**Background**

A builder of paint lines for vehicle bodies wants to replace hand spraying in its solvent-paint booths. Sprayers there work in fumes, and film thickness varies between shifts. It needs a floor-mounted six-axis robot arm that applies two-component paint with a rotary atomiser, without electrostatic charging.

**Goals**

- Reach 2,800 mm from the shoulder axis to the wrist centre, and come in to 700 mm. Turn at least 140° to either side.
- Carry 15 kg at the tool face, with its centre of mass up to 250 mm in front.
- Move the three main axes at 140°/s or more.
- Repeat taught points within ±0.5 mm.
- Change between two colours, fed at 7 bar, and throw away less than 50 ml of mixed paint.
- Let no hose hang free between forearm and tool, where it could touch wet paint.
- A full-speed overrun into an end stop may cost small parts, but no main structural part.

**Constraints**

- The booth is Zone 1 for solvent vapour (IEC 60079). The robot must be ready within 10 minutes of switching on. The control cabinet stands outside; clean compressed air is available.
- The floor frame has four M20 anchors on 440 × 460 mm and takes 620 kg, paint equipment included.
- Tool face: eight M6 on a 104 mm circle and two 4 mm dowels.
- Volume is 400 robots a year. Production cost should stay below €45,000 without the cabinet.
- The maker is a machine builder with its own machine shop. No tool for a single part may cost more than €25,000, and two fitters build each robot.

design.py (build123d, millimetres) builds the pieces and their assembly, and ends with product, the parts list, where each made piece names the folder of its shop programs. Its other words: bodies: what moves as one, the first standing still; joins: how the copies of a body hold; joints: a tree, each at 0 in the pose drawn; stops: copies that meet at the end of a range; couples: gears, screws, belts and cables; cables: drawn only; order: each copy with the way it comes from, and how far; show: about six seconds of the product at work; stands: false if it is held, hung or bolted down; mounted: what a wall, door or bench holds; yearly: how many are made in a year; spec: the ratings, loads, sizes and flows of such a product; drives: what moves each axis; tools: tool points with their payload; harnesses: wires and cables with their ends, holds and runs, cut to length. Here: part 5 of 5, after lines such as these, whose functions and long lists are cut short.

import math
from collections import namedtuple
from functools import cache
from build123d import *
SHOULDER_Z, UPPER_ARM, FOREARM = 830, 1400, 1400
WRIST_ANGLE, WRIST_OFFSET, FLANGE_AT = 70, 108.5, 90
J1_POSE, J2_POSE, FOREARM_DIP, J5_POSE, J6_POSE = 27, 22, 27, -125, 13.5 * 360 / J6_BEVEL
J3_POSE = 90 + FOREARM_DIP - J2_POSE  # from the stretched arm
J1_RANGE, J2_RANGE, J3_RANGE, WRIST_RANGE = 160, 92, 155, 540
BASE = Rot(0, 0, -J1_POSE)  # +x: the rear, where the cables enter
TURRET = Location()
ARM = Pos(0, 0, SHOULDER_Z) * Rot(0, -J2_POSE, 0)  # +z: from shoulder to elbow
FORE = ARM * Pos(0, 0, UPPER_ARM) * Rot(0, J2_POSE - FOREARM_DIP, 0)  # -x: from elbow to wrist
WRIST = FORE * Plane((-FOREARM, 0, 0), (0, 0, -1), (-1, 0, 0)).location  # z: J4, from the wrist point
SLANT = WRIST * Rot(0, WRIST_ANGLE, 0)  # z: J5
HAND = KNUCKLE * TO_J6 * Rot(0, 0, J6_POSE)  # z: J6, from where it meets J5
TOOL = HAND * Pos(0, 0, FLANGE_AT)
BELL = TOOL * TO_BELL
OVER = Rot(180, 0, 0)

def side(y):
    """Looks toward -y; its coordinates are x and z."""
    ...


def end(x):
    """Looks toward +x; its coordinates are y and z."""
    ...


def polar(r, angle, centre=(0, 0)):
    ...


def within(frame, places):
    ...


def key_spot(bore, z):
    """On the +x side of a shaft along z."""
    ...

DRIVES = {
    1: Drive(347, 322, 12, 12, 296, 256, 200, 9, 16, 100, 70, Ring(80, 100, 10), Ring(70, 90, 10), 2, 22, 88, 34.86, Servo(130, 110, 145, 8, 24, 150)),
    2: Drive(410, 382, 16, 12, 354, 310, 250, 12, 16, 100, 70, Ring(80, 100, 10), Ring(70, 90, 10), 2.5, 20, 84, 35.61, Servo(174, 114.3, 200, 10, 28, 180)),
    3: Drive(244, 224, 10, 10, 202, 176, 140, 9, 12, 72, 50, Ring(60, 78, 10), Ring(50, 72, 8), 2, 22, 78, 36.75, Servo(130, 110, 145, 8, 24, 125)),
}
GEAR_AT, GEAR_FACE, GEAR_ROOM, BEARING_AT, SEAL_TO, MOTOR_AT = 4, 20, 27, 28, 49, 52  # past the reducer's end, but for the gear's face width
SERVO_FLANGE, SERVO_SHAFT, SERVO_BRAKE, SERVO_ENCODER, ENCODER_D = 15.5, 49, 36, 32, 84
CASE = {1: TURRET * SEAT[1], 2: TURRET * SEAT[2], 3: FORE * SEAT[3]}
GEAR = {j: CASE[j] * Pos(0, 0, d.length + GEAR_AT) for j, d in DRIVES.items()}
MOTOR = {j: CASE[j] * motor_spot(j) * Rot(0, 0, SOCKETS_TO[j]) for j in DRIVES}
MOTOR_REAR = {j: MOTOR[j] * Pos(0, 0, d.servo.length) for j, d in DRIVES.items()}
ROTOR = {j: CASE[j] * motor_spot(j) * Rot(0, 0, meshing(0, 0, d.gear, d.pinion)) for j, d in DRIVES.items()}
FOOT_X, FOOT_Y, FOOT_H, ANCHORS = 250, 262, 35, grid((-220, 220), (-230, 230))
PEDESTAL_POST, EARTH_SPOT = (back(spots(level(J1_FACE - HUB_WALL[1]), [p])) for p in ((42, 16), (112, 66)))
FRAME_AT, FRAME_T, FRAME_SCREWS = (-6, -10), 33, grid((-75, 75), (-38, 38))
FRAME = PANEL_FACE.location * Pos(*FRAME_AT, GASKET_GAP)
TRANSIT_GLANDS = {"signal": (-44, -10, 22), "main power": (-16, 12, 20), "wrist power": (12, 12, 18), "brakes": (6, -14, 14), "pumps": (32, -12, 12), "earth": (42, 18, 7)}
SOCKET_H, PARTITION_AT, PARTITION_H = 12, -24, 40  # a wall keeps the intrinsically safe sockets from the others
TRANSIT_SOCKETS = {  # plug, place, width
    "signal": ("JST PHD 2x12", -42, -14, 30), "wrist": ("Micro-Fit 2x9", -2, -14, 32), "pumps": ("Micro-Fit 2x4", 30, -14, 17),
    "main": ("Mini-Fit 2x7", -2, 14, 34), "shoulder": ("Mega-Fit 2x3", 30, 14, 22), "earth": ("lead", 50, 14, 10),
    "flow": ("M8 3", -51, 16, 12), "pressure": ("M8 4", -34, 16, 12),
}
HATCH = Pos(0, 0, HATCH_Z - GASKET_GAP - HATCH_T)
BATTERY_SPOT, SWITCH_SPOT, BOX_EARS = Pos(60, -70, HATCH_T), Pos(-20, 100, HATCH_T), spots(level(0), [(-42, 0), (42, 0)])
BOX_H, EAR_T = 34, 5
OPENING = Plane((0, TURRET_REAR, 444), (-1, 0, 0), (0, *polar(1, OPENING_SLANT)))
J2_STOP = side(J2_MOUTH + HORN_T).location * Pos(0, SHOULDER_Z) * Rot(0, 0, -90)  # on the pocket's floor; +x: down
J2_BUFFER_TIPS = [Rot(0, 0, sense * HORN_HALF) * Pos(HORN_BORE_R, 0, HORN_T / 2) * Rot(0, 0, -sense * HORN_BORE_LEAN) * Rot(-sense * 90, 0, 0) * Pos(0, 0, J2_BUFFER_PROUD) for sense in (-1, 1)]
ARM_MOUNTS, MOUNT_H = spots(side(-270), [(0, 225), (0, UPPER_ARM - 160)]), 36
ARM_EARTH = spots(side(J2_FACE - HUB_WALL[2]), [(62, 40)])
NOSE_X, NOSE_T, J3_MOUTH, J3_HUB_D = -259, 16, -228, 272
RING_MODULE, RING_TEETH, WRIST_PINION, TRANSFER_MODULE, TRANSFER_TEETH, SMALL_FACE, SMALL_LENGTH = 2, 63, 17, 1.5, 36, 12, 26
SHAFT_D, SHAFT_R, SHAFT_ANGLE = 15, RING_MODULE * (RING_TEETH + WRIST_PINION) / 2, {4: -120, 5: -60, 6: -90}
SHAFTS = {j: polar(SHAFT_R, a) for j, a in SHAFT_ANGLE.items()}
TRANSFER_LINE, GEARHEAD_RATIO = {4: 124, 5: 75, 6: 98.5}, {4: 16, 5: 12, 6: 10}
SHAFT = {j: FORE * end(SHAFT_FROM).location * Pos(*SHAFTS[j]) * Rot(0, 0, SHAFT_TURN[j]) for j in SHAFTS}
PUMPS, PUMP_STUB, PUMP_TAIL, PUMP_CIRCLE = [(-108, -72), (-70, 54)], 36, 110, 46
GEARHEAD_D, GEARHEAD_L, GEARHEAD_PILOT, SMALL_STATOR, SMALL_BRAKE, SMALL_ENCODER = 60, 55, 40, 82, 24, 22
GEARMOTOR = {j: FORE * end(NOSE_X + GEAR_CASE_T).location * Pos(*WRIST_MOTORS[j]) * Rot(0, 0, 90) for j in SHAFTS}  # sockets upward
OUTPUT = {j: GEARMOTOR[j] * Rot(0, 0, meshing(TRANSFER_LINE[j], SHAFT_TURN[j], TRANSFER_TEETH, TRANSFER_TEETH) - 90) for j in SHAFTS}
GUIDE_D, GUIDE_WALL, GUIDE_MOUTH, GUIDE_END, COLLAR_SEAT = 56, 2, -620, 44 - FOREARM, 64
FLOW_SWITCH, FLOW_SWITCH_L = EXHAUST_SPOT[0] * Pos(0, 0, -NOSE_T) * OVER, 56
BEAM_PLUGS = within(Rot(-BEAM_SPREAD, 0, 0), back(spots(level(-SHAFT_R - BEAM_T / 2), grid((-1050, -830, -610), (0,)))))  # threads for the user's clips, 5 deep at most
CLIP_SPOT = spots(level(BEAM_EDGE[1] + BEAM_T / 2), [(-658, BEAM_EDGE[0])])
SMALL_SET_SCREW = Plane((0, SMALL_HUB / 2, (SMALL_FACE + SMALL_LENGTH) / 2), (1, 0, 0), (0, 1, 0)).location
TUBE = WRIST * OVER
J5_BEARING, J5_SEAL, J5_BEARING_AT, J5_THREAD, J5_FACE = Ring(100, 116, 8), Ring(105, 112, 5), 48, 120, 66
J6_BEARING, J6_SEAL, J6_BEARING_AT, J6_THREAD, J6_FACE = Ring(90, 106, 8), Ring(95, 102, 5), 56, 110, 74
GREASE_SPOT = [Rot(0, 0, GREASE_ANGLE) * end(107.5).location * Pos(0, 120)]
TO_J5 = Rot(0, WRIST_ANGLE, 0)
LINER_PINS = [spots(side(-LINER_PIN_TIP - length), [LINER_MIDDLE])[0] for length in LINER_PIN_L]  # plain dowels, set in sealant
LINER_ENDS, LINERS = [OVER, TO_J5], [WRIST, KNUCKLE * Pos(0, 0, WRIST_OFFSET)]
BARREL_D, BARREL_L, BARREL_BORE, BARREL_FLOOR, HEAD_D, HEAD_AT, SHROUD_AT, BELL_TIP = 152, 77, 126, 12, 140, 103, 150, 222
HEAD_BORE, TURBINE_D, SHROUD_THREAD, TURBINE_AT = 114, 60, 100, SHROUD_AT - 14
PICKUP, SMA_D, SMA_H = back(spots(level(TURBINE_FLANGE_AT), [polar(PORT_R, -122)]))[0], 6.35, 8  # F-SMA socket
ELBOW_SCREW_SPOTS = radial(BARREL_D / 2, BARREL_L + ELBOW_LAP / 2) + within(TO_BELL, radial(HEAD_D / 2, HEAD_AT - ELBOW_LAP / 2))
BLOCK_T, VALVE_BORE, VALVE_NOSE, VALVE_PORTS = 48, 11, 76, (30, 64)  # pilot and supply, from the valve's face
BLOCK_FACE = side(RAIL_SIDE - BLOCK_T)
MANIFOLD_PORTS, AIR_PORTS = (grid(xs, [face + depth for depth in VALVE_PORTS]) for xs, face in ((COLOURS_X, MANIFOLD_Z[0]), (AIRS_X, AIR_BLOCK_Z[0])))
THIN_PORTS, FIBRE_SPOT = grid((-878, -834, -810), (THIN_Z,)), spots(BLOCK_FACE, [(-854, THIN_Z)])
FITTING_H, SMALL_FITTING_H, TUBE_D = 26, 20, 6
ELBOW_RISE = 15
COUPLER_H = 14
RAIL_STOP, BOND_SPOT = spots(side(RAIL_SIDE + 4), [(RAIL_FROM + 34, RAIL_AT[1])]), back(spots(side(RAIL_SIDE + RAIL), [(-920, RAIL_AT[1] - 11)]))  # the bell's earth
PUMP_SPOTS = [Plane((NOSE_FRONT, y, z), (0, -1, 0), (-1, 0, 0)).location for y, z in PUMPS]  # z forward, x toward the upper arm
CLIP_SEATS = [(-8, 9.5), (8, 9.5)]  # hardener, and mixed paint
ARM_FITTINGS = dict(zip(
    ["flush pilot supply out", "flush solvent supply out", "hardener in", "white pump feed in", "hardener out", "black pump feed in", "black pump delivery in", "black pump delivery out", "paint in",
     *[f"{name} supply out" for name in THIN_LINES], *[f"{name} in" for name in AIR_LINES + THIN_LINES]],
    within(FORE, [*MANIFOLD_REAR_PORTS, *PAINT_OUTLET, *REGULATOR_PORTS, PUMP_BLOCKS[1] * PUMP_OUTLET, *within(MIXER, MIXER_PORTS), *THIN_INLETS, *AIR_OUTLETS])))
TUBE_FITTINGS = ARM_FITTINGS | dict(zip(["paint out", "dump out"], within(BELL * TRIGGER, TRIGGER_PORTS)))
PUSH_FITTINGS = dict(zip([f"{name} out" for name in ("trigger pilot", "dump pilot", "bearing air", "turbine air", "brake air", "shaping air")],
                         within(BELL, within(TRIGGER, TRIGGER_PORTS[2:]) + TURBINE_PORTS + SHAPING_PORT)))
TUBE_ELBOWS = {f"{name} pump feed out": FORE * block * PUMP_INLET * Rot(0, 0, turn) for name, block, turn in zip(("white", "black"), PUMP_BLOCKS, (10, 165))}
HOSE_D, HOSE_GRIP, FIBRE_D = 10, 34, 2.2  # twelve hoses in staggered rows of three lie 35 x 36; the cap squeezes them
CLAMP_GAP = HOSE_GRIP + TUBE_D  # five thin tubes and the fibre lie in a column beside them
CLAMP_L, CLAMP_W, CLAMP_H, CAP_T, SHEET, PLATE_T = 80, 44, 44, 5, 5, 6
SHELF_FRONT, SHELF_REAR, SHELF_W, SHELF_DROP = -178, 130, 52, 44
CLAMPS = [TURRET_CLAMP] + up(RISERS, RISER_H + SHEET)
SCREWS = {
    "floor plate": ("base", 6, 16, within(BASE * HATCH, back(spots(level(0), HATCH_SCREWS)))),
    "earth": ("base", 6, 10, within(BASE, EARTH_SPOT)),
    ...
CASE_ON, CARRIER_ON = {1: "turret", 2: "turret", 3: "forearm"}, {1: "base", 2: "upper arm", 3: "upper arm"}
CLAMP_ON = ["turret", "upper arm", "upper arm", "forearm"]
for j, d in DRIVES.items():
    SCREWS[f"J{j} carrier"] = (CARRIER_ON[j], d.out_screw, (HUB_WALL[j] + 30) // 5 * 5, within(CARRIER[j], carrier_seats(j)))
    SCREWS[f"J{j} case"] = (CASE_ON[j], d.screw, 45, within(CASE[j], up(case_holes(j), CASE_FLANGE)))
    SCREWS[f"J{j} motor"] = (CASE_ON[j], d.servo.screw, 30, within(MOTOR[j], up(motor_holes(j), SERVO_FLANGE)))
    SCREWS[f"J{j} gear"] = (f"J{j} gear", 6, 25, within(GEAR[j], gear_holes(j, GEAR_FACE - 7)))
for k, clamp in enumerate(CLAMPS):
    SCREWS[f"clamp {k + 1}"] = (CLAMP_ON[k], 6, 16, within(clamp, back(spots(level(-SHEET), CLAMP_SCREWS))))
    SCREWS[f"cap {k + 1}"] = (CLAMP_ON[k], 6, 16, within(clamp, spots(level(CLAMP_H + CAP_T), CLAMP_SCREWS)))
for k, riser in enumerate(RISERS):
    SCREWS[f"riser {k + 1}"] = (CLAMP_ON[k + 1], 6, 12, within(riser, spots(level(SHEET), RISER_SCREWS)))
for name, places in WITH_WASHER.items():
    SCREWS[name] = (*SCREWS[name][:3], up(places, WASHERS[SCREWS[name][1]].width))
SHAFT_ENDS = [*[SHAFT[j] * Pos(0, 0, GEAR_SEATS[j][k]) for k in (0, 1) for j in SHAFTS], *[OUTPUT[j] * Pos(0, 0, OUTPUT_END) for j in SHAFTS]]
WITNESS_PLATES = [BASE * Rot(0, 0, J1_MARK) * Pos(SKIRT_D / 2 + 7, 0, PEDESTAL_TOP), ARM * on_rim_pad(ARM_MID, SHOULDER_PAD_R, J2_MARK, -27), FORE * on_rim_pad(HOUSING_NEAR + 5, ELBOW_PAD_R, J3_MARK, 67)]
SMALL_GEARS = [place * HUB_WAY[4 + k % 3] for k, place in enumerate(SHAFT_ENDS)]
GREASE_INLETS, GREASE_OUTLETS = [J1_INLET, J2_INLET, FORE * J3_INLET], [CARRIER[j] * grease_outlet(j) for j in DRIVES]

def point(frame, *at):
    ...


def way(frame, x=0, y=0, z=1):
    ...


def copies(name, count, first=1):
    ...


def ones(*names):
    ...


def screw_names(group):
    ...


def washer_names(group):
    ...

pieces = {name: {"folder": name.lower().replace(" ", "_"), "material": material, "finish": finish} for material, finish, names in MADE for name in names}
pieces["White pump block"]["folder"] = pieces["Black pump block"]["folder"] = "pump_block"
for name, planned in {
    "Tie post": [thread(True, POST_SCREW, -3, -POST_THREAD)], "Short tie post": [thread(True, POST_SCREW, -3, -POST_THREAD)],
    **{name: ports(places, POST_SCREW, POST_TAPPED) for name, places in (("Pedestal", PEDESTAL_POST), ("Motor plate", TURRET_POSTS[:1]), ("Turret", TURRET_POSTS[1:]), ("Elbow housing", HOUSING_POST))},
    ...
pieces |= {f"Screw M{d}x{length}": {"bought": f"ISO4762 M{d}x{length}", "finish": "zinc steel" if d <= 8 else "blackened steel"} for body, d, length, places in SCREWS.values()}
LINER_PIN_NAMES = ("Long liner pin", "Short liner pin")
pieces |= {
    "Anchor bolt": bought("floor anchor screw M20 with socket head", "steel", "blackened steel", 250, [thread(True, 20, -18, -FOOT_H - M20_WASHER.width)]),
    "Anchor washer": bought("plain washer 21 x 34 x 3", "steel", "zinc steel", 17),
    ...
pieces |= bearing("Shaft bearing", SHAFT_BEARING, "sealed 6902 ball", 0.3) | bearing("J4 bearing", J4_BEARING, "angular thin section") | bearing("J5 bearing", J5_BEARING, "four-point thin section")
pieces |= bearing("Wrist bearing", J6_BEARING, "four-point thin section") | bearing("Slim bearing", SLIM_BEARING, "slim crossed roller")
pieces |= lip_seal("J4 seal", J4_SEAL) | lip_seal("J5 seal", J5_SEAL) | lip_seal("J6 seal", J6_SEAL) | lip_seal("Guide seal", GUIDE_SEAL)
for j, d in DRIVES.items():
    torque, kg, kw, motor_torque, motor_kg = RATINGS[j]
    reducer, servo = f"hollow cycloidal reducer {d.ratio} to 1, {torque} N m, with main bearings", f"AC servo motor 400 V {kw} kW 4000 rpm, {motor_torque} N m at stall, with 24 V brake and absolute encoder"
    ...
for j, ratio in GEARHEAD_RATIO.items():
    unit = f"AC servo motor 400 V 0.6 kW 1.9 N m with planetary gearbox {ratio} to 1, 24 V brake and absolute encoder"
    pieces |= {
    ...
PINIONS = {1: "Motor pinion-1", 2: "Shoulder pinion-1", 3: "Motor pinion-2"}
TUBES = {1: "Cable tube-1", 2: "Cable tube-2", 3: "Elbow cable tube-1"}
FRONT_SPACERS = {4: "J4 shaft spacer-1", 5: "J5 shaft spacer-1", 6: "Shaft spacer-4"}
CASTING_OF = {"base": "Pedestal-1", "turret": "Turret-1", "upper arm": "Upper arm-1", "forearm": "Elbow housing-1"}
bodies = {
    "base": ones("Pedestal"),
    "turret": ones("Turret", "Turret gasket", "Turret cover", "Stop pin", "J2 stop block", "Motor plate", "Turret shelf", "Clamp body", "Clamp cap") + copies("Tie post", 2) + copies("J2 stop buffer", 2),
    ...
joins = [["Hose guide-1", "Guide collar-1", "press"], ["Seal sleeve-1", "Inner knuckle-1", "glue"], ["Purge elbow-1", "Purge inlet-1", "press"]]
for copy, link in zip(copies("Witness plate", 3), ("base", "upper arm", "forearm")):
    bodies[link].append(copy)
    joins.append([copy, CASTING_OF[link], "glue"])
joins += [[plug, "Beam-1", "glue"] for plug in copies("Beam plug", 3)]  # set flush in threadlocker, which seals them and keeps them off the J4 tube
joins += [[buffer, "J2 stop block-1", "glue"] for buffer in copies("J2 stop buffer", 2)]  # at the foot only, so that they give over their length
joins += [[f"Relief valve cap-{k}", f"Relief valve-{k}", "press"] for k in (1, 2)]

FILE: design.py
joins += [[ring, f"Wrist liner-{k}", "press"] for k in (1, 2) for ring in copies("Liner O-ring", 2, 2 * k - 1)]


def press(copy, host):
    joins.append([copy, host, "press"])
    body = next(members for members in bodies.values() if host in members)
    body += [] if copy in body else [copy]


def fit_bearing(name, k, housing, shaft):
    # Transition fits (k5, H7), drawn at the nominal size; shoulders, spacers and nuts locate the rings
    press(f"{name} outer-{k}", housing)
    press(f"{name} inner-{k}", shaft)


def hinge(name, on, moves, frame, z=0, **more):
    return {"name": name, "type": "hinge", "on": on, "moves": moves, "at": point(frame, 0, 0, z), "axis": way(frame), **more}


def geared(follows, drive, ratio, follower, driver, **more):
    return {"follows": follows, "drive": drive, "ratio": ratio, "between": [follower, driver], **more}


joints = [
    hinge("J1", "base", "turret", CASE[1], 50, range=[-J1_RANGE - J1_POSE, J1_RANGE - J1_POSE]),
    hinge("J2", "turret", "upper arm", CASE[2] * OVER, -50, range=[-J2_RANGE - J2_POSE, J2_RANGE - J2_POSE]),
    hinge("J3", "upper arm", "forearm", CASE[3], 36, range=[J3_POSE - J3_RANGE, J3_POSE + J3_RANGE]),
    hinge("J4", "forearm", "inner knuckle", WRIST, -76, range=[-WRIST_RANGE, WRIST_RANGE]),
    hinge("J5", "inner knuckle", "outer knuckle", SLANT, J5_BEARING_AT + 4, range=[-WRIST_RANGE, WRIST_RANGE]),
    hinge("J6", "outer knuckle", "flange", HAND, J6_BEARING_AT + 4, range=[-WRIST_RANGE, WRIST_RANGE]),
    hinge("bell", "flange", "bell", BELL, TURBINE_AT),
    hinge("J5 tube", "inner knuckle", "J5 tube", WRIST, -104, range=[-WRIST_RANGE, WRIST_RANGE]),
    hinge("idler", "outer knuckle", "idler", SLANT, WRIST_OFFSET / 2, range=[-WRIST_RANGE, WRIST_RANGE]),
    hinge("J6 tube", "J5 tube", "J6 tube", WRIST, -104, range=[-WRIST_RANGE, WRIST_RANGE]),
]
couples = [geared("J5 tube", "J5", 1, "J5 tube-1", "J5 crown-1"), geared("idler", "J6", 1, "Idler crown-1", "Output bevel-1"), geared("J6 tube", "idler", 1, "J6 tube-1", "Idler-1")]
for j, d in DRIVES.items():
    axis, link = f"J{j}", CASE_ON[j]
    gear_room = "Motor plate-1" if j == 1 else CASTING_OF[link]
    bodies[link] += ones(f"{axis} reducer case", f"{axis} case O-ring", f"{axis} motor stator", f"{axis} motor O-ring", f"{axis} motor brake", f"{axis} motor encoder")
    bodies[link] += [f"Grease nipple-{j}"]
    bodies[CARRIER_ON[j]] += [f"{axis} reducer carrier-1", f"Grease vent-{j}"]
    bodies[f"{axis} gear"] = ones(f"{axis} reducer input", f"{axis} centre gear")
    bodies[f"{axis} rotor"] = [f"{axis} motor rotor-1", PINIONS[j], f"Motor key-{j}", f"Set screw-{j}"]
    press(TUBES[j], f"{axis} reducer carrier-1")
    press(f"Carrier dowel-{j}", f"{axis} reducer carrier-1")
    press(f"{axis} main seal-1", f"{axis} reducer case-1")
    press(f"{axis} tube seal-1", gear_room)
    fit_bearing(f"{axis} gear bearing", 1, gear_room, f"{axis} centre gear-1")
    joints += [hinge(f"{axis} gear", link, f"{axis} gear", GEAR[j], GEAR_FACE), hinge(f"{axis} rotor", link, f"{axis} rotor", ROTOR[j], 10)]
    couples += [geared(f"{axis} gear", axis, -d.ratio, f"{axis} reducer input-1", f"{axis} reducer carrier-1", unit=True),
                geared(f"{axis} rotor", f"{axis} gear", -d.gear / d.pinion, PINIONS[j], f"{axis} centre gear-1")]
for k, j in enumerate(SHAFTS, 1):
    axis = f"J{j}"
    bodies["forearm"] += ones(f"{axis} gearhead case", f"{axis} motor stator", f"{axis} motor brake", f"{axis} motor encoder")
    bodies[f"{axis} shaft"] = [f"{axis} shaft-1", f"Shaft key-{k}", f"Shaft key-{k + 3}", f"Small set screw-{k}", f"Small set screw-{k + 3}", FRONT_SPACERS[j], f"Shaft spacer-{k}"]
    bodies[f"{axis} output"] = [f"{axis} gearhead output-1", f"Shaft key-{k + 6}", f"Small set screw-{k + 6}"]
    bodies[f"{axis} rotor"] = ones(f"{axis} motor rotor")
    press(f"Wrist pinion-{k}", f"{axis} shaft-1")
    press(f"Torque tube-{k}", f"{axis} shaft-1")
    press(f"Shaft journal-{k}", f"Torque tube-{k}")
    press(f"Transfer gear-{k}", f"Shaft journal-{k}")
    press(f"Transfer gear-{k + 3}", f"{axis} gearhead output-1")
    fit_bearing("Shaft bearing", k, "Wrist flange-1", f"{axis} shaft-1")
    press(f"Shaft bearing inner-{k + 3}", f"Shaft journal-{k}")
    press(f"Needle bearing-{k}", "Pinion bridge-1")
    press(f"Needle bearing-{k + 3}", "Gear case-1")
    joints += [hinge(f"{axis} shaft", "forearm", f"{axis} shaft", SHAFT[j] * OVER, -60), hinge(f"{axis} output", "forearm", f"{axis} output", OUTPUT[j] * OVER, -10),
               hinge(f"{axis} rotor", "forearm", f"{axis} rotor", OUTPUT[j] * OVER, -GEARHEAD_L - SMALL_STATOR)]
    # The nested ring gears turn by J4, J4 + J5 and J4 + J5 + J6; the controller drives the motors by these sums. Each couple names its last axis only
    couples += [geared(f"{axis} shaft", f"{axis} tube" if j > 4 else axis, -RING_TEETH / WRIST_PINION, f"Wrist pinion-{k}", f"{axis} ring gear-1"),
                geared(f"{axis} output", f"{axis} shaft", -1, f"Transfer gear-{k + 3}", f"Transfer gear-{k}"),
                geared(f"{axis} rotor", f"{axis} output", GEARHEAD_RATIO[j], f"{axis} motor rotor-1", f"{axis} gearhead output-1", unit=True)]
for copy, host in [("Guide collar", "Wrist flange"), ("J4 seal", "Wrist housing"), ("J5 seal", "J5 ring nut"), ("J6 seal", "J6 ring nut"), ("Guide seal", "Wrist flange"),
                   ("Idler crown", "Idler"), ("J5 ring gear", "J5 tube"), ("J6 ring gear", "J6 tube"), ("Tool dowel", "Tool flange"), ("Distributor", "Bell cup")]:
    press(*ones(copy, host))
for pin in copies("Crown pin", 4):
    press(pin, "J5 crown-1")
for pin, liner, knuckle in zip(ones(*LINER_PIN_NAMES), copies("Wrist liner", 2), ones("Inner knuckle", "Outer knuckle")):
    press(pin, knuckle)
    press(pin, liner)
for pin, host in zip(copies("Large dowel", 3) + copies("Small dowel", 3), ones("Motor plate", *["Nose plate"] * 4, "Wrist housing")):
    press(pin, host)
for k, idler_seat in enumerate(ones("J5 crown", "Outer knuckle"), 1):
    fit_bearing("J4 bearing", k, "Wrist housing-1", "Inner knuckle-1")
    fit_bearing("Wrist bearing", k, "J4 ring gear-1", "J5 tube-1")
    fit_bearing("Slim bearing", k, "J5 tube-1", "J6 tube-1")
    fit_bearing("Slim bearing", k + 2, idler_seat, "Idler-1")
fit_bearing("J5 bearing", 1, "Inner knuckle-1", "Outer knuckle-1")
fit_bearing("Wrist bearing", 3, "Outer knuckle-1", "Output bevel-1")


# ---------------------------------------------------------------- order of assembly
def put(what, frame=None, travel=0, toward=(0, 0, 1)):
    """The copies come along the frame's z; a negative travel brings them from the other side."""
    names = [name if name[0] == "@" or name.rpartition("-")[2].isdigit() else f"{name}-1" for name in ([what] if isinstance(what, str) else what)]
    return {"put": names} if frame is None else {"put": names, "from": way(frame, *(v * travel for v in toward)), "travel": abs(travel)}


def lead(what, *moves):
    return {**put(what), "path": [[round(v * travel, 3) for v in way(frame)] for frame, travel in moves]}


def put_each(names, places, travel):
    by_way = {}
    for name, place in zip(names, places):
        by_way.setdefault(tuple(round(v, 4) for v in way(place)), (place, []))[1].append(name)
    return [put(together, place, travel) for place, together in by_way.values()]


def tighten(*groups):
    return [step for g in groups for names in (washer_names(g), screw_names(g)) for step in put_each(names, SCREWS[g][3], SCREWS[g][2] + 2)]


def reach_in(name, *way_out):
    """Screws that are brought in round a corner."""
    return lead(screw_names(name), (SCREWS[name][3][0], SCREWS[name][2] + 2), *way_out)


def group(name, *moves):
    return {"group": name, "steps": list(moves)}


def rings(name, k=1):
    return [f"{name} outer-{k}", f"{name} inner-{k}"]


def motor_parts(j):
    return [f"J{j} motor {part}" for part in ("stator", "rotor", "brake", "encoder")]


X, Y = (1, 0, 0), (0, 1, 0)


def fit_reducer(j):
    axis, at = f"J{j}", CASE[j]
    return [
        group(f"{axis} reducer", put([f"{axis} reducer {part}" for part in ("case", "carrier", "input")]), put(f"{axis} main seal", at, -25), put(TUBES[j], at, -170), put(f"Carrier dowel-{j}", at, -15),
              put(f"{axis} centre gear", at, 60), *tighten(f"{axis} gear"), put(rings(f"{axis} gear bearing"), at, 40), put(f"{axis} case O-ring", at, 70)),
        put(f"{axis} tube seal", at, -160), put(f"@{axis} reducer", at, -170), *tighten(f"{axis} case")]


def fit_motor(j, *moves):
    return [group(f"J{j} motor", put(motor_parts(j)), put(f"Motor key-{j}", ROTOR[j], 20, X), put(PINIONS[j], ROTOR[j], -50), put(f"Set screw-{j}", ROTOR[j], 15, Y),
                  put(f"J{j} motor O-ring", ROTOR[j], -55)),
            lead(f"@J{j} motor", *moves), reach_in(f"J{j} motor", (MOTOR[j], 220), (NEAR, -350))]


def fit_key(k):
    return lead(f"Shaft key-{k}", (SHAFT_ENDS[k - 1] * key_spot(SHAFT_D, 0), 4), (AFT, 80 if 4 <= k <= 6 else -80))


def fit_small_gear(k, travel):
    """The set screw is started first; the shaft is then turned until a key reaches it."""
    gear = f"Wrist pinion-{k}" if k < 4 else f"Transfer gear-{k - 3}"
    return [group(f"gear {k}", put(gear), put(f"Small set screw-{k}", SMALL_GEARS[k - 1] * SMALL_SET_SCREW, 25)), put(f"@gear {k}", AFT, travel)]


def fit_liner(k):
    """It goes in by the knuckle's open end, and slides down the toe of the gear that is there."""
    at = LINERS[k - 1]
    return [group(f"liner {k}", put(f"Wrist liner-{k}"), *put_each(copies("Liner O-ring", 2, 2 * k - 1), within(at, LINER_ENDS), 8)),
            lead(f"@liner {k}", (at, 14.4), (at * Rot(0, WRIST_ANGLE / 2, 0), 7.6), (at * TO_J5, 110)), put(LINER_PIN_NAMES[k - 1], at * LINER_PINS[k - 1], 40)]


def fit_clamp(k):
    return [group(f"clamp {k}", put(f"Clamp riser-{k - 1}"), put(f"Clamp body-{k}", CLAMPS[k - 1], 20), *tighten(f"clamp {k}")), put(f"@clamp {k}", CLAMPS[k - 1], 30), *tighten(f"riser {k - 1}")]


NEAR, AFT = side(0).location, FORE * end(0).location
# In service the J2 motor and then the J1 motor come out behind the turret cover, the J3 motor and the wrist drives behind the housing cover; the wrist comes off whole.
order = [
    put("Pedestal"), put(copies("Bumper", 2), BASE, 60), *tighten("bumpers"), put("Short tie post", BASE, -20), *tighten("earth"), put("Witness plate-1", BASE, 10),
    group("turret", put("Turret"), group("motor plate", put("Motor plate"), put("Large dowel-1", BASE, -15)),
          lead("@motor plate", (BASE, 160), (NEAR, -440)), *tighten("motor plate"), *fit_reducer(1), *fit_reducer(2), put("Stop pin", BASE, -100), *tighten("stop pin"),
          group("J2 stop", put("J2 stop block"), *put_each(copies("J2 stop buffer", 2), within(J2_STOP, J2_BUFFER_TIPS), 70)), put("@J2 stop", NEAR, 30), *tighten("J2 stop")),
    put("@turret", BASE, 80), *tighten("J1 carrier"),
    lead("Tie post-1", (BASE, 70), (NEAR, -320)), put("Tie post-2", NEAR, -300),
    *fit_motor(1, (BASE, 110), (NEAR, -350)), *fit_motor(2, (NEAR, -60), (BASE, 40), (NEAR, -340)),
    put("Upper arm", NEAR, 60), *tighten("J2 carrier"), put(copies("Tie mount", 2), NEAR, 130), *tighten("tie mounts", "arm earth"),
    group("J3 stop", put("J3 stop pin"), put("J3 stop buffer", NEAR, 100)), put("@J3 stop", NEAR, -60), *tighten("J3 stop"),
    group("elbow", put("Elbow housing"), *fit_reducer(3), *fit_motor(3, (NEAR, -300)), put("Tie post-3", NEAR, -20)),
    put("@elbow", NEAR, -60), *tighten("J3 carrier"), *put_each(copies("Witness plate", 2, 2), WITNESS_PLATES[1:], 10),
    *put_each(copies("Grease nipple", 3) + copies("Grease vent", 3), GREASE_INLETS + GREASE_OUTLETS, 10),
    group("forearm", put("Wrist flange"), put(["Beam", "Rail"], AFT, 40), *tighten("beam front"), put("Guide seal", AFT, -10),
          *[step for k, j in enumerate(SHAFTS, 1) for step in (
              put(rings("Shaft bearing", k), AFT, -20), group(f"J{j} drive shaft", put(f"Torque tube-{k}"), put(f"J{j} shaft", AFT, -40), put(f"Shaft journal-{k}", AFT, 40)),
              put(f"@J{j} drive shaft", AFT, 1100))],
          put("Nose plate", AFT, 65), *tighten("beam rear", "rail"),
          put("Guide collar", AFT, 30), put("Hose guide", AFT, -810), put("Guide screw", NEAR, -14), put(copies("Beam plug", 3), FORE * BEAM_PLUGS[0], 10), put("Exhaust valve", AFT, -15),
          put(["Flow switch", *copies("Large dowel", 2, 2), *copies("Small dowel", 2)], AFT, 15),
          *[step for k, j in enumerate(SHAFTS, 1) for step in (
              put(f"Wave washer-{k}", AFT, 60), put(rings("Shaft bearing", k + 3), AFT, 60), put(FRONT_SPACERS[j], AFT, -65), put(f"Shaft spacer-{k}", AFT, 50), fit_key(k), fit_key(k + 3))],
          *[step for k, travel in ((3, -70), (2, -70), (1, -70), (4, 50), (5, 50), (6, 50)) for step in fit_small_gear(k, travel)],
          group("pinion bridge", put("Pinion bridge"), put(copies("Needle bearing", 3), AFT, 70)), put("@pinion bridge", AFT, -30), *tighten("pinion bridge"),
          *[step for k in (1, 2) for step in (
              group(f"pump {k}", put([f"Pump {part}-{k}" for part in ("drive", "mount", "head")]), put(f"Pump O-ring-{k}", AFT, 125)), put(f"@pump {k}", AFT, -135))], *tighten("pumps"),
          group("wrist drives", put("Gear case"), put(copies("Needle bearing", 3, 4), AFT, -50),
                *[step for k, j in enumerate(SHAFTS, 7) for step in (
                    group(f"J{j} motor", put([f"J{j} gearhead case", f"J{j} gearhead output", *motor_parts(j)]), fit_key(k)), put(f"@J{j} motor", AFT, 220))],
                *tighten("gearheads"), *[step for k in (9, 8, 7) for step in fit_small_gear(k, -40)]),
          put("@wrist drives", AFT, 60), *tighten("gear case")),
    put("@forearm", AFT, -250), *tighten("nose"),

    group("wrist", put("Wrist housing"), put("Small dowel-3", TUBE, 15), put(rings("J4 bearing", 1), WRIST, 30), put("J4 seal", WRIST, 15),
          group("inner knuckle", put("Inner knuckle"), put("Seal sleeve", TUBE, 70)), put("@inner knuckle", WRIST, 70), put(rings("J4 bearing", 2), TUBE, 120),
          group("tubes", put("J5 tube"), put("Bevel shim-1", TUBE, 110),
                group("J4 gear", put("J4 ring gear"), put(rings("Wrist bearing", 1), WRIST, 15)), put("@J4 gear", TUBE, 110), put(rings("Wrist bearing", 2), TUBE, 30),
                put("Bevel shim-3", TUBE, 20), put("J5 ring gear", TUBE, 20), put(rings("Slim bearing", 1), WRIST, 25), put("Slim shim-1", WRIST, 25), put("J6 tube", WRIST, 170),
                put(rings("Slim bearing", 2), TUBE, 60), put("Slim shim-2", TUBE, 60), put("J6 spacer", TUBE, 60), put("J6 ring gear", TUBE, 30)),
          put("J4 shim", TUBE, 110), put("@tubes", TUBE, 180), *tighten("J4 ring gear"), *fit_liner(1),
          group("outer knuckle", put("Outer knuckle"), group("J5 nut", put("J5 ring nut"), put("J5 seal", SLANT, 10)), put("@J5 nut", SLANT, -40), put(rings("J5 bearing"), SLANT, -25),
                group("crown", put("J5 crown"), put(copies("Crown pin", 4), SLANT, 10)), put("@crown", SLANT, -20), put("Crown nut", SLANT, -30),
                lead(rings("Slim bearing", 4), (SLANT, 40), (HAND, 130)), put(rings("Slim bearing", 3), SLANT, -15), lead("Slim shim-3", (SLANT, 40), (HAND, 130)),
                lead("Idler crown", (SLANT, 28), (HAND, 130)), put("Idler", SLANT, -55), *fit_liner(2),
                group("flange", put("Output bevel"), put("Bevel shim-2", HAND, 20), put(rings("Wrist bearing", 3), HAND, 20), put("J6 ring nut", HAND, 15), put("J6 seal", HAND, 10),
                      put("Tool flange", HAND, 25), *tighten("tool flange")),
                put("@flange", HAND, 60)),
          put("@outer knuckle", SLANT, 55), put("Grease plug", TUBE * GREASE_SPOT[0], 10)),
    put("@wrist", WRIST, 160), *tighten("wrist"),
    group("connection plate", put("Connection plate"), put("Transit gasket", BASE * FRAME, 20), put("Cable transit", BASE * FRAME, 45),
          put("Transit frame", BASE * FRAME, 50), *tighten("transit frame", "transit")),
    put("Panel gasket", BASE, 20, X), put("@connection plate", BASE, 40, X), *tighten("connection plate"), put(["Purge plug", "Purge inlet", "Purge elbow"], BASE, 30, X),
    group("floor plate", put("Floor plate"), put(copies("Standoff", 4), BASE, 10), put("Junction board", BASE, 10), put(["Encoder battery", "Pressure switch", "Purge relief valve"], BASE, 20),
          *tighten("board", "boxes")),
    put("Floor gasket", BASE, -20), put("@floor plate", BASE, -60), *tighten("floor plate"),
    *[lead(name, (BASE, 75), (BASE * end(0).location, x)) for names in (copies("Anchor washer", 4), copies("Anchor bolt", 4)) for name, (x, y) in zip(names, ANCHORS)],
    put("Turret gasket", OPENING.location, 150), put("Turret cover", OPENING.location, 150), *tighten("turret cover"),
    put(["Shoulder gasket", "Elbow gasket"], NEAR, 20), put(["Shoulder cover", "Elbow cover"], NEAR, 20), *tighten("arm covers"),
    put("Housing gasket", NEAR, -40), put("Housing cover", NEAR, -40), *tighten("housing cover"),
    put("Pump steady", NEAR, 20), put("Tube clip", NEAR, 30), *tighten("steady", "tube clip", "rail stop", "bond"),
    put(["White pump block", "Black pump block"], NEAR, 80), *tighten("pump blocks", "steady top"), put("Mixer", AFT, -10),
    group("colour manifold", put("Colour manifold"), put("Gallery plug", AFT, -12), put(copies("Cartridge valve", 4), FORE, -80), put("Cartridge valve-5", AFT, 80), put(copies("Tube fitting", 3), NEAR, -10)),
    put("@colour manifold", NEAR, 40), put("Air block", NEAR, 60), put("Regulator", NEAR, 60), *tighten("manifold", "blocks"),
    put("Paint regulator", NEAR, 20), put("Earth tab", NEAR, 20), *tighten("paint regulator", "earth tab"), put(copies("Hose fitting", 12), NEAR, 15), put("Fibre coupler", NEAR, 60),
    put(copies("Tube elbow", 2), NEAR, 10), *[put([f"Relief valve-{k}", f"Relief valve cap-{k}"], NEAR, 15) for k in (1, 2)],
    *put_each(copies("Tube fitting", len(ARM_FITTINGS))[3:], list(ARM_FITTINGS.values())[3:], 10),
    put("Tool dowel", TOOL, 12), put("Bell barrel", TOOL, 20), *tighten("barrel"), put("Left bell elbow", TOOL, 90, Y),
    group("bell head", put("Bell head"), put(["Turbine case", "Turbine spindle"], BELL, -130), *tighten("turbine"), put("Trigger valve", BELL, -20),
          put(copies("Push fitting", len(PUSH_FITTINGS)), BELL, -80), put(copies("Tube fitting", 2, len(ARM_FITTINGS) + 1), BELL, -30),
          group("bell cup", put("Bell cup"), put("Distributor", BELL, 20)), put("@bell cup", BELL, 30), put("Shroud O-ring", BELL, 80), put("Shroud", BELL, 80)),
    put("@bell head", BELL, 25), put("Right bell elbow", TOOL, -90, Y), *put_each(copies("Sunk screw", 8), within(TOOL, ELBOW_SCREW_SPOTS), 12),
    put("Turret shelf", TURRET, 20, X), *tighten("shelf"), put("Clamp body-1", NEAR, 20), *tighten("clamp 1"),
    put(copies("Clamp plate", 2), NEAR, 20), *tighten("clamp plates"), put("Outrigger", NEAR, 15), *tighten("outrigger"), put("Forearm clamp plate", NEAR, 20), *tighten("forearm clamp plate"),
    *fit_clamp(2), *fit_clamp(3), *fit_clamp(4), put(copies("Clamp cap", 4), NEAR, 20), *tighten("cap 1", "cap 2", "cap 3", "cap 4"),
]


# ---------------------------------------------------------------- the paint cell's side of the supply hoses
# They hang from the booth's wall in a free loop, long enough for J1's range; from there to the lower arm clamp they are drawn, not made
# The elbow would reach the ground at 119 degrees of J2 either way, and the arm this hose loop at 118 rearward.
# J2's stop acts at 92, and at 115 with its hollow horn crushed flat; the soft limits are at 91.
def via(body, frame, at, heading):
    return [body, point(frame, *at), way(frame, *heading)]


# body, frame, x, y, z, heading (degrees from +x toward +z), slope in y
SHOULDER_LOOP = [("turret", TURRET, 228, -262, 592, 134, -2.4), ("upper arm", ARM, 86, -425, -190, 118, -0.5), ("upper arm", ARM, 25, -444, -60, 104, 0),
                 ("upper arm", ARM, 9, -444, 110, 90, 0), ("upper arm", ARM, 12, -444, 277, 93, 0)]
STRANDS = [[(610, 238, 145), (452, 343, 148), (362, 412, 132)], [(610, 284, 148), (470, 374, 146), (378, 446, 136)]]  # x, z, heading: the end of the free loop


HOSE_SPAN = HOSE_GRIP - HOSE_D
CELL_LINES = [(HOSE_D, (across - 1.25 + layer % 2 / 2) * HOSE_SPAN / 2.5, (layer - 1.5) * HOSE_SPAN / 3) for across in range(3) for layer in range(4)]  # diameter, and place in the bundle
CELL_LINES += [(TUBE_D, CLAMP_GAP / 2, (layer + 0.5) * TUBE_D - HOSE_GRIP / 2) for layer in range(5)] + [(FIBRE_D, CLAMP_GAP / 2, HOSE_GRIP / 2 - FIBRE_D)]


def cell_hose(d, u, w):
    loose = 1.25

    def clamp(k):
        return [via(CLAMP_ON[k], CLAMPS[k], (u - TUBE_D / 2, v, CLAMP_H - HOSE_GRIP / 2 + w), Y) for v in (-CLAMP_W / 2, CLAMP_W / 2)]
    strand = [via("turret", side(SHELF_FRONT - 30).location * Pos(x, z) * Rot(0, 0, heading - 90), (u - math.copysign(0.3 * HOSE_SPAN, u), 0, loose * w), Y) for x, z, heading in STRANDS[u > 0]]
    loop = [via(body, frame * side(y).location * Pos(x, z) * Rot(0, 0, heading - 90), (loose * (u - TUBE_D / 2), 0, loose * w), (0, 1, -slope)) for body, frame, x, y, z, heading, slope in SHOULDER_LOOP]
    return {"d": d, "finish": "#f0efe6 plastic", "through": [*strand, *clamp(0), *loop, clamp(1)[0]]}


# The cabinet stands outside the booth; its six cables end at the transit in the pedestal.
# 400 V three-phase from six servo amplifiers: J1 8 A, J2 16.7 A, J3 5.4 A (main power cable); J4, J5, J6 1.5 A each (wrist power cable); peaks of three times that.
# 24 V 5 A from the safety board: the six brakes, each on its own output (brake cable). The stop button and the booth's doors cut these and the amplifiers.
# 48 V 5 A and two CAN pairs: the pump drives (pump cable).
# 5 V 0.6 A through safety barriers: six encoders, each with its own data pair, by way of the junction board (blue cable). The 3.6 V battery keeps their count.
# The purge has two NAMUR inputs (blue cable). The rails come on only after the flow switch at the outlet has passed 150 l/min for eight minutes,
# at least five times the empty housings' volume, and go off when the pressure switch opens.
# Each switch has its resistors at the contact: 1k is closed, 11k open, and a short or a break anywhere in the lead is a line fault that cuts the rails.
# Each has a screened blue cable of its own to a sealed socket behind the transit's wall, and neither touches the board. The screens are earthed at the barriers only.
# Earth: pedestal and upper arm each have a screw of their own; turret and forearm are bonded through their motors' earth cores; a wire among the bell's tubes bonds the turbine to the forearm.
cables = [cell_hose(*line) for line in CELL_LINES]


# ---------------------------------------------------------------- wiring
def socket(on, plug, frame, at, out, row, **more):
    return {"on": on, "by": plug, "at": point(frame, *at), "out": way(frame, *out), "row": way(frame, *row), **more}


def transit(name):
    plug, u, v, width = TRANSIT_SOCKETS[name]
    return socket("Cable transit-1", plug, BASE * FRAME, (u, v, -SOCKET_H), (0, 0, -1), X)


def hold(frame, at, along, tie=None):
    return {"at": point(frame, *at), "along": way(frame, *along), **({"tie": tie} if tie else {})}


def sleeved(*run):
    return {"via": list(run), "cover": "sleeve"}


def on_board(ref):
    return {"board": "Junction board-1", "ref": ref}


Z = (0, 0, 1)
ENCODER_CORES = [("+5V_ENC", "red", 0.1), ("GND", "black", 0.1), ("J{}_DATA_P", "blue", 0.01), ("J{}_DATA_N", "white", 0.01), ("VBAT", "orange", 0.001), ("SCREEN", "grey", 0)]
MOTOR_FEEDS = {  # socket in the transit, first pin, plug on the motor, wire, amps, brake amps
    1: ("main", 1, "Mini-Fit 2x3", 16, 8, 0.9), 2: ("shoulder", 1, "Mega-Fit 2x3", 12, 16.7, 1.2), 3: ("main", 7, "Mini-Fit 2x3", 18, 5.4, 0.9),
    **{j: ("wrist", 6 * j - 23, "Micro-Fit 2x3", 22, 1.5, 0.4) for j in SHAFTS},
}
arm_ends = {name: transit(name) for name in ("main", "shoulder", "wrist", "pumps")} | {"purge": transit("flow"), "main encoders": on_board("J2"), "wrist encoders": on_board("J3")}
arm_wires, arm_cables = [], []
for j, (source, first, plug, gauge, amps, brake_amps) in MOTOR_FEEDS.items():
    if j in DRIVES:
        rear, power_at, encoder_at = MOTOR_REAR[j], (DRIVES[j].servo.frame / 2 - 2, 0, SERVO_BRAKE / 2), (ENCODER_D / 2 + 6, 0, SERVO_BRAKE + SERVO_ENCODER / 2)
    else:
        rear, power_at, encoder_at = GEARMOTOR[j] * Pos(0, 0, GEARHEAD_L + SMALL_STATOR), (35, 0, SMALL_BRAKE / 2), (32, 0, SMALL_BRAKE + SMALL_ENCODER / 2)
    arm_ends[f"M{j}"] = socket(f"J{j} motor brake-1", plug, rear, power_at, X, Y, keyed="axis label and branch length")
    arm_ends[f"E{j}"] = socket(f"J{j} motor encoder-1", "JST GH 6", rear, encoder_at, X, Y, keyed="axis label and branch length")
    leads = [(f"J{j}_U", "brown", amps), (f"J{j}_V", "black", amps), (f"J{j}_W", "grey", amps), ("PE", "green-yellow", 0), (f"J{j}_BRAKE", "red", brake_amps), (f"J{j}_BRAKE_0V", "blue", brake_amps)]
    arm_wires += [[net, f"{source}.{first + k}", f"M{j}.{k + 1}", f"AWG{gauge} PTFE flex 600 V {colour}", load] for k, (net, colour, load) in enumerate(leads)]
    arm_cables.append({"kind": "6x0.14 screened twisted-pair robot cable", "d": 4.5, "from": "main encoders" if j in DRIVES else "wrist encoders", "to": f"E{j}",
                       "cores": [[net.format(j), str((j - 1) % 3 * 6 + k), str(k), colour, load] for k, (net, colour, load) in enumerate(ENCODER_CORES, 1)]})
for k, spot in enumerate(PUMP_SPOTS, 1):
    arm_ends[f"P{k}"] = socket(f"Pump drive-{k}", "Micro-Fit 2x2", FORE * spot, (0, 0, -NOSE_T - PUMP_TAIL), (0, 0, -1), X, keyed="pump label and branch length")
    cores = [("+48V", "red", 2.5), ("0V_48", "black", 2.5), (f"P{k}_CAN_H", "yellow", 0.05), (f"P{k}_CAN_L", "green", 0.05)]
    arm_cables.append({"kind": "4x0.34 screened twisted-pair robot cable", "d": 4.8, "from": "pumps", "to": f"P{k}",
                       "cores": [[net, str(4 * k - 4 + pin), str(pin), colour, load] for pin, (net, colour, load) in enumerate(cores, 1)]})
arm_ends["arm earth"] = socket(screw_names("arm earth")[0], "ring M6", ARM * ARM_EARTH[0], (0, 0, 0), Y, Z)
arm_wires.append(["PE", "main.13", "arm earth.1", "AWG16 PTFE flex 600 V green-yellow", 0])
arm_ends["flow"] = socket("Flow switch-1", "M8 3", FORE * FLOW_SWITCH, (0, 0, FLOW_SWITCH_L), Z, X)


def purge_cable(net, source, switch):
    cores = [(f"{net}_A", "brown", 0.01), (f"{net}_B", "blue", 0.01), (f"{net}_SCREEN", "grey", 0)]
    return {"kind": "blue 3x0.14 screened robot cable 600 V", "d": 4, "from": source, "to": switch, "cores": [[name, str(k), str(k), colour, load] for k, (name, colour, load) in enumerate(cores, 1)]}


arm_cables.append(purge_cable("FLOW", "purge", "flow"))
FEED_NETS = ["+5V", "GND", "+5V", "GND", *[f"J{j}_DATA_{pole}" for j in MOTOR_FEEDS for pole in "PN"], "BAT_SENSE", "SCREEN"]
# The loom lies loose along each main axis for 400 to 470 mm, and is tied with that axis at the middle of its range.
harnesses = [
    {"name": "Arm", "after": "@connection plate", "ends": arm_ends, "wires": arm_wires, "cables": arm_cables,
     "holds": {
         "power": hold(BASE, (150, 52, 105), (-1, 0, -0.4)), "foot": hold(BASE, (21, 8, 112), Z), "t1": hold(BASE, (21.5, 8, 156), Z, "Short tie post-1"),
         "t2": hold(TURRET, (44, -15, 625), Z, "Tie post-1"), "motors": hold(TURRET, (56, -10, 685), (0.4, 0, 1)), "t3": hold(TURRET, (37, 100, 844), (0, -1, 0), "Tie post-2"),
         "t4": hold(ARM * ARM_MOUNTS[0], (0, 21, MOUNT_H + 8.4), Y, "Tie mount-1"), "t5": hold(ARM * ARM_MOUNTS[1], (0, 21, MOUNT_H + 8.4), Y, "Tie mount-2"),
         "t6": hold(FORE, (-5.5, 72, 28), Y, "Tie post-3"), "elbow": hold(FORE, (-2, 85, 128), (0, -1, 0.2)), "gearmotors": hold(FORE, (-62, -8, 105), (0, 0, -1))},
     "runs": [
         sleeved("main", 100, "power"), sleeved("shoulder", 100, "power"), sleeved("wrist", 95, "power"), ["pumps", 100, "power"],
         sleeved("power", 250, point(BASE, 95, 85, 78), point(BASE, 38, 72, 66), "foot"), ["main encoders", 100, "foot"], ["wrist encoders", 100, "foot"],
         ["purge", 330, point(BASE, 130, -8, 100), point(BASE, 90, -40, 70), point(BASE, 35, -20, 60), "foot"], sleeved("foot", 44, "t1"),
         sleeved("t1", 535, point(BASE, 8, 3, 260), point(TURRET, 8, -3, 430), "t2"),
         sleeved("t2", 64, "motors"), sleeved("motors", 260, point(TURRET, 150, 30, 700), "M1"), ["motors", 215, point(TURRET, 125, 40, 710), "E1"],
         sleeved("motors", 195, point(TURRET, 80, 70, 730), "M2"), ["motors", 260, point(TURRET, 70, 120, 730), "E2"],
         sleeved("motors", 330, point(TURRET, 120, 60, 765), point(TURRET, 80, 146, 815), "t3"),
         sleeved("t3", 645, point(TURRET, 6, -90, SHOULDER_Z + 4), point(ARM, 0, -258, 10), point(ARM, 0, -312, 75), "t4"),
         ["t4", 240, point(ARM, 5, -312, 190), point(ARM, 62, -285, 120), "arm earth"], {"via": ["t4", 1025, "t5"], "cover": "braid"},
         sleeved("t5", 535, point(ARM, 0, -325, UPPER_ARM - 42), point(FORE, 0, -255, 0), point(FORE, 0, -108, 4), "t6"),
         sleeved("t6", 155, point(FORE, 20, 120, 70), "elbow"), sleeved("elbow", 155, point(FORE, 55, 38, 135), "M3"), ["elbow", 165, point(FORE, 55, 45, 130), "E3"],
         ["elbow", 140, point(FORE, -28, 20, 145), "gearmotors"], ["elbow", 210, point(FORE, -70, 45, 115), "flow"],
         *[["gearmotors", length + more, f"{kind}{j}"] for j, length in ((4, 115), (5, 110), (6, 95)) for kind, more in (("M", 0), ("E", 10))],
         ["gearmotors", 275, point(FORE, -80, -100, 40), point(FORE, -85, -112, -40), "P1"], ["gearmotors", 135, point(FORE, -85, -50, 58), "P2"]]},
    {"name": "Board feed", "after": "@connection plate", "ends": {"signal": transit("signal"), "board": on_board("J1")},
     "runs": [["signal", 440, point(BASE, 100, -65, 135), point(BASE, -50, -50, 125), "board"]],
     "cables": [{"kind": "blue 18x0.14 screened twisted-pair cable", "d": 7.5, "from": "signal", "to": "board",
                 "cores": [[net, str(k), str(k), "blue" if k % 2 else "white", 0.3 if k < 5 else 0.01] for k, net in enumerate(FEED_NETS, 1)]}]},
    # The earth lead is long enough to lay the connection plate on the floor.
    {"name": "Earth", "after": "@connection plate", "ends": {"earth": transit("earth"), "screw": socket(screw_names("earth")[0], "ring M6", BASE * EARTH_SPOT[0], (0, 0, 0), X, Z)},
     "runs": [["earth", 440, point(BASE, 165, 140, 70), point(BASE, 95, 160, 120), point(BASE, 160, 120, 205), "screw"]], "wires": [["PE", "earth.1", "screw.1", "6 mm2 flex green-yellow"]]},
    {"name": "Battery lead", "after": "Encoder battery-1", "ends": {"unit": socket("Encoder battery-1", "lead", BASE * HATCH * BATTERY_SPOT, (0, 0, BOX_H), Z, X), "board": on_board("J4")},
     "runs": [{"via": ["unit", 130, "board"], "cover": "twisted"}], "wires": [["BAT", "unit.1", "board.1", "AWG26 PTFE red", 0.01], ["GND", "unit.2", "board.2", "AWG26 PTFE black", 0.01]]},
    {"name": "Switch lead", "after": "@connection plate", "ends": {"purge": transit("pressure"), "unit": socket("Pressure switch-1", "M8 4", BASE * HATCH * SWITCH_SPOT, (0, 0, BOX_H), Z, X)},
     "runs": [["purge", 420, point(BASE, 130, 20, 185), point(BASE, 50, 110, 200), "unit"]], "cables": [purge_cable("PURGE", "purge", "unit")]},
]
MARKER = 120  # blue sleeve on the intrinsically safe cable
CABINET_CABLES = {  # kind, amps, length down to the floor
    "signal": ("22x0.5 screened twisted-pair cable", 0.3, 380), "main power": ("12x4 screened cable 600 V", 16.7, 390), "wrist power": ("12x1.5 screened cable 600 V", 1.5, 390),
    "brakes": ("12x0.75 cable", 1.2, 380), "pumps": ("8x0.75 screened twisted-pair cable", 2.5, 380), "earth": ("green-yellow 1x10 cable", 0, 395),
}
for name, (u, v, d) in TRANSIT_GLANDS.items():
    kind, amps, length = CABINET_CABLES[name]
    marked = {"holds": {"mark": hold(BASE, (420, 44 + u, 104 + v), (1, 0, -0.38))}, "runs": [{"via": ["transit", MARKER, "mark"], "cover": "blue shrink"}, ["mark", length - MARKER, "cabinet"]]}
    harnesses.append({
        "name": f"Cabinet {name} cable", "cables": [{"kind": kind, "d": d, "from": "transit", "to": "cabinet", "amps": amps}],
        "ends": {"transit": socket("Cable transit-1", "mould", BASE * FRAME, (u, v, FRAME_T + 12), Z, X),
                 "cabinet": {"by": "open", "at": point(BASE, 660, 40 + 1.6 * u + 0.4 * v, d / 2 + 1), "out": way(BASE, -1, 0, 0.15)}},
        **(marked if name == "signal" else {"runs": [["transit", length, "cabinet"]]})})


def tube_end(name):
    if name in TUBE_ELBOWS:
        return socket(f"Tube elbow-{list(TUBE_ELBOWS).index(name) + 1}", "fitting", TUBE_ELBOWS[name], (SMALL_FITTING_H, 0, ELBOW_RISE), X, Y)
    kind, places = ("Push fitting", PUSH_FITTINGS) if name in PUSH_FITTINGS else ("Tube fitting", TUBE_FITTINGS)
    return socket(f"{kind}-{list(places).index(name) + 1}", "fitting", places[name], (0, 0, SMALL_FITTING_H), Z, X)


def tube(name, start, stop):
    wet = not name.endswith(("air", "pilot"))
    return {"kind": f"white {'PFA' if wet else 'PU'} hose 6x4", "d": TUBE_D, "from": start, "to": stop}


def fibre(start, stop):
    return {"kind": "white plastic fibre", "d": FIBRE_D, "from": start, "to": stop}


def fore(*points):
    return [point(FORE, *p) for p in points]


HARDENER_CLIP, PAINT_CLIP = ({"clip": {"by": "Tube clip-1", **hold(FORE * CLIP_SPOT[0], (0, *seat_at), X)}} for seat_at in CLIP_SEATS)
PAINT_TUBES = {  # lengths, ways and holds from fitting to fitting
    "white pump feed": [420, *fore((-626, -175, 42), (-485, -160, 2))],
    "hardener": [350, *fore((-700, 25, 125), (-870, 40, 135))],
    "black pump feed": [310, *fore((-890, -60, -40), (-780, -62, -44)), "clip", 270, *fore((-574, -68, -26), (-485, -100, -8))],
    "black pump delivery": [205, *fore((-575, -92, 72), (-590, -132, 45), (-545, -125, 25))],
}
harnesses += [{"name": name.capitalize(), "ends": {port: tube_end(f"{name} {port}") for port in ("in", "out")}, "holds": HARDENER_CLIP if "clip" in run else {},
               "runs": [["in", *run, "out"]], "cables": [tube(name, "in", "out")]} for name, run in PAINT_TUBES.items()]
harnesses.append({"name": "Regulator earth", "after": screw_names("earth tab")[0], "runs": [["tab", 120, *fore((-838, -88, -12), (-805, -92, -20)), "regulator"]], "wires": [["PE", "tab.1", "regulator.1", "AWG16 PTFE flex green-yellow", 0]],
                  "ends": {name: socket(screw_names(g)[0], "ring M4", SCREWS[g][3][0], (0, 0, 0), (*polar(1, angle), 0), Z) for name, g, angle in (("tab", "earth tab", -140), ("regulator", "paint regulator", -90))}})
HOSE_LENGTHS = (422, 402, 383, 363, 330, 300, 300, 280, 285, 255, 270, 240)  # from the fan to each port
THIN_SUPPLIES = {"trigger pilot": [410], "brake air": [365], "dump pilot": [345],
                 "flush pilot": [460, *fore((-680, -140, 160), (-690, -50, 118), (-640, 40, 105))], "flush solvent": [450, *fore((-690, -140, 155), (-705, -50, 116), (-670, 35, 100))]}
hose_ends = {f"port {k}": socket(f"Hose fitting-{k}", "fitting", FORE * BLOCK_FACE.location, (*p, FITTING_H), Z, X) for k, p in enumerate(AIR_PORTS + MANIFOLD_PORTS, 1)}
thin_ends = {name: tube_end(f"{name} supply out") for name in THIN_SUPPLIES} | {"fibre": socket("Fibre coupler-1", "SMA", FORE * FIBRE_SPOT[0], (0, 0, COUPLER_H), Z, X)}
harnesses.append({
    "name": "Supply hoses", "ends": hose_ends | thin_ends | {"cell": {"by": "open", "body": "upper arm", "at": point(CLAMPS[1], 0, -CLAMP_W / 2, CLAMP_H - HOSE_GRIP / 2), "out": way(CLAMPS[1], *Y)}},
    "holds": {f"clamp {k}": {"by": f"Clamp body-{k}", **hold(CLAMPS[k - 1], (0, 0, CLAMP_H - HOSE_GRIP / 2), Y)} for k in (2, 3, 4)} | {"fan": hold(FORE, (-565, -205, 230), (-1, 0, -0.3))},
    "runs": [["cell", CLAMP_W / 2, "clamp 2", 672, point(ARM, -52, -444, 666), point(ARM, -38, -444, 890), "clamp 3"],
             ["clamp 3", 895, point(ARM, 17, -444, 1232), point(ARM, 1, -444, 1343), point(ARM, -69, -436, 1435), point(FORE, -188, -330, 159), "clamp 4", 170, "fan"],
             *[["fan", length, port] for port, length in zip(hose_ends, HOSE_LENGTHS)], *[["fan", *run, name] for name, run in THIN_SUPPLIES.items()], ["fan", 385, "fibre"]],
    "cables": [{"kind": "white PA hose 10x8", "d": HOSE_D, "from": "cell", "to": port} for port in hose_ends]
    + [tube(name, "cell", name) for name in THIN_SUPPLIES] + [fibre("cell", "fibre")]})
BELL_TUBES = {  # lengths and ways before and after the braid
    "paint": ([125, "clip", 345, *fore((-760, 0, -44), (-815, 50, -10), (-810, 64, 50))], 100),
    "bearing air": ([218], 180), "turbine air": ([223], 170), "dump": ([182], 115), "shaping air": ([202], 155),
    "trigger pilot": ([180], 115), "brake air": ([140], 165), "dump pilot": ([120], 100),
}
bell_ends = {"rail": socket(screw_names("bond")[0], "ring M4", FORE * BOND_SPOT[0], (0, 0, 0), X, Z),
             "turbine": socket(screw_names("turbine")[1], "ring M4", SCREWS["turbine"][3][1], (0, 0, 0), Y, Z)}
bell_ends |= {f"{name} {port}": tube_end(f"{name} {port}") for name in BELL_TUBES for port in ("in", "out")}
bell_ends |= {"coupler": socket("Fibre coupler-1", "SMA", FORE * FIBRE_SPOT[0] * OVER, (0, 0, BLOCK_T + SMA_H), Z, X), "pickup": socket("Turbine case-1", "SMA", BELL * PICKUP, (0, 0, SMA_H), Z, X)}
harnesses.append({  # the tubes bear about a turn and a half of twist, so the controller limits the sum of J4, J5 and J6; each range stands alone here
    "name": "Bell tubes", "after": "@bell head", "ends": bell_ends, "holds": {"gather": hold(FORE, (-740, 65, 70), X), "spread": hold(TOOL, (0, 0, BARREL_L + 10), Z)} | PAINT_CLIP,
    "runs": [*[run for name, (before, after) in BELL_TUBES.items() for run in ([f"{name} in", *before, "gather"], ["spread", after, f"{name} out"])],
             ["coupler", 160, "gather"], ["spread", 200, "pickup"],
             ["rail", 190, "gather"], ["spread", 215, point(BELL, -36, -30, 90), "turbine"],
             {"cover": "grey braid", "via": ["gather", 1730, point(FORE, GUIDE_MOUTH + 120, 125, 20), point(FORE, GUIDE_MOUTH + 210, 70, 5), point(FORE, GUIDE_MOUTH + 80, 0, 0), point(FORE, GUIDE_END, 0, 0),
                                             point(SLANT, 0, 0, WRIST_OFFSET / 2), point(HAND, 0, 0, 55), "spread"]}],
    "wires": [["PE", "rail.1", "turbine.1", "AWG16 PTFE flex green-yellow", 0]],
    "cables": [tube(name, f"{name} in", f"{name} out") for name in BELL_TUBES] + [fibre("coupler", "pickup")]})

product = {
    "name": "Six-axis painting robot, 2800 mm reach, 15 kg",
    "yearly": 400,
    "pieces": pieces,
    "bodies": {name: members + [c for g in SCREWS if SCREWS[g][0] == name for c in screw_names(g) + washer_names(g)] for name, members in bodies.items()},
    "joins": joins,
    "joints": joints,
    "couples": couples,
    "stops": [{"joint": "J1", "at": sense * J1_RANGE - J1_POSE, "between": ["Stop pin-1", f"Bumper-{k}"]} for k, sense in ((1, 1), (2, -1))]
    + [{"joint": "J2", "at": sense * J2_RANGE - J2_POSE, "between": ["Upper arm-1", f"J2 stop buffer-{k}"]} for k, sense in ((1, 1), (2, -1))]
    + [{"joint": "J3", "at": J3_POSE + sense * J3_RANGE, "between": ["Elbow housing-1", "J3 stop buffer-1"]} for sense in (1, -1)],
    # J6's motor also turns with J4, through the same concentric tubes; only its nearer neighbour is named
    "drives": [{"joint": f"J{j}", "by": ones(f"J{j} motor stator", f"J{j} motor rotor"), "rated": rated, "peak": peak, "speed": speed, "brake": True, **({"with": f"J{j - 1}"} if j > 4 else {})}
               for j, rated, peak, speed in [(1, 1400, 4200, 160), (2, 3130, 7800, 160), (3, 880, 2450, 160), (4, 95, 200, 375), (5, 70, 170, 430), (6, 55, 120, 545)]]
    + [{"joint": "bell", "by": ones("Turbine case", "Turbine spindle"), "rated": 0.05, "peak": 0.1, "speed": 360000}],
    "tools": [{"on": "Tool flange-1", "at": point(TOOL), "payload_kg": 15}],
    "cables": cables,
    "harnesses": harnesses,
    "order": order,
    "show": [
        {"move": {"J1": -25, "J2": 12, "J3": 14, "J4": 35, "J5": 30, "J6": -30, "bell": 720}, "seconds": 1.3},
        {"move": {"J1": 25, "J2": 12, "J3": 14, "J4": -35, "J5": -30, "J6": 30, "bell": 1440}, "seconds": 1.7},
        {"move": {"J1": 25, "J2": -6, "J3": -20, "J4": -20, "J5": 45, "J6": 20, "bell": 2160}, "seconds": 1},
        {"move": {"J1": -25, "J2": -6, "J3": -20, "J4": 30, "J5": 90, "J6": -25, "bell": 2880}, "seconds": 1.7},
        {"move": {"J1": 0, "J2": 0, "J3": 0, "J4": 0, "J5": 0, "J6": 0, "bell": 3600}, "seconds": 1.1},
    ],
    "stands": False,
    "mounted": ["Pedestal-1", *copies("Anchor bolt", 4)],
    "spec": {
        "grams": 550000,  # the robot's 530 kg, and 20 kg of paint equipment and applicator
        "flows": [{"of": "paint", "bar": 7, "in": point(FORE * BLOCK_FACE.location, *MANIFOLD_PORTS[1], FITTING_H - 3), "out": point(ARM_FITTINGS["white pump feed in"], 0, 0, SMALL_FITTING_H - 3), "bore": 3},
                  {"of": "solvent", "bar": 7, "in": point(ARM_FITTINGS["flush solvent supply out"], 0, 0, SMALL_FITTING_H - 3), "out": point(ARM_FITTINGS["hardener in"], 0, 0, SMALL_FITTING_H - 3), "bore": 3}],
    },
}
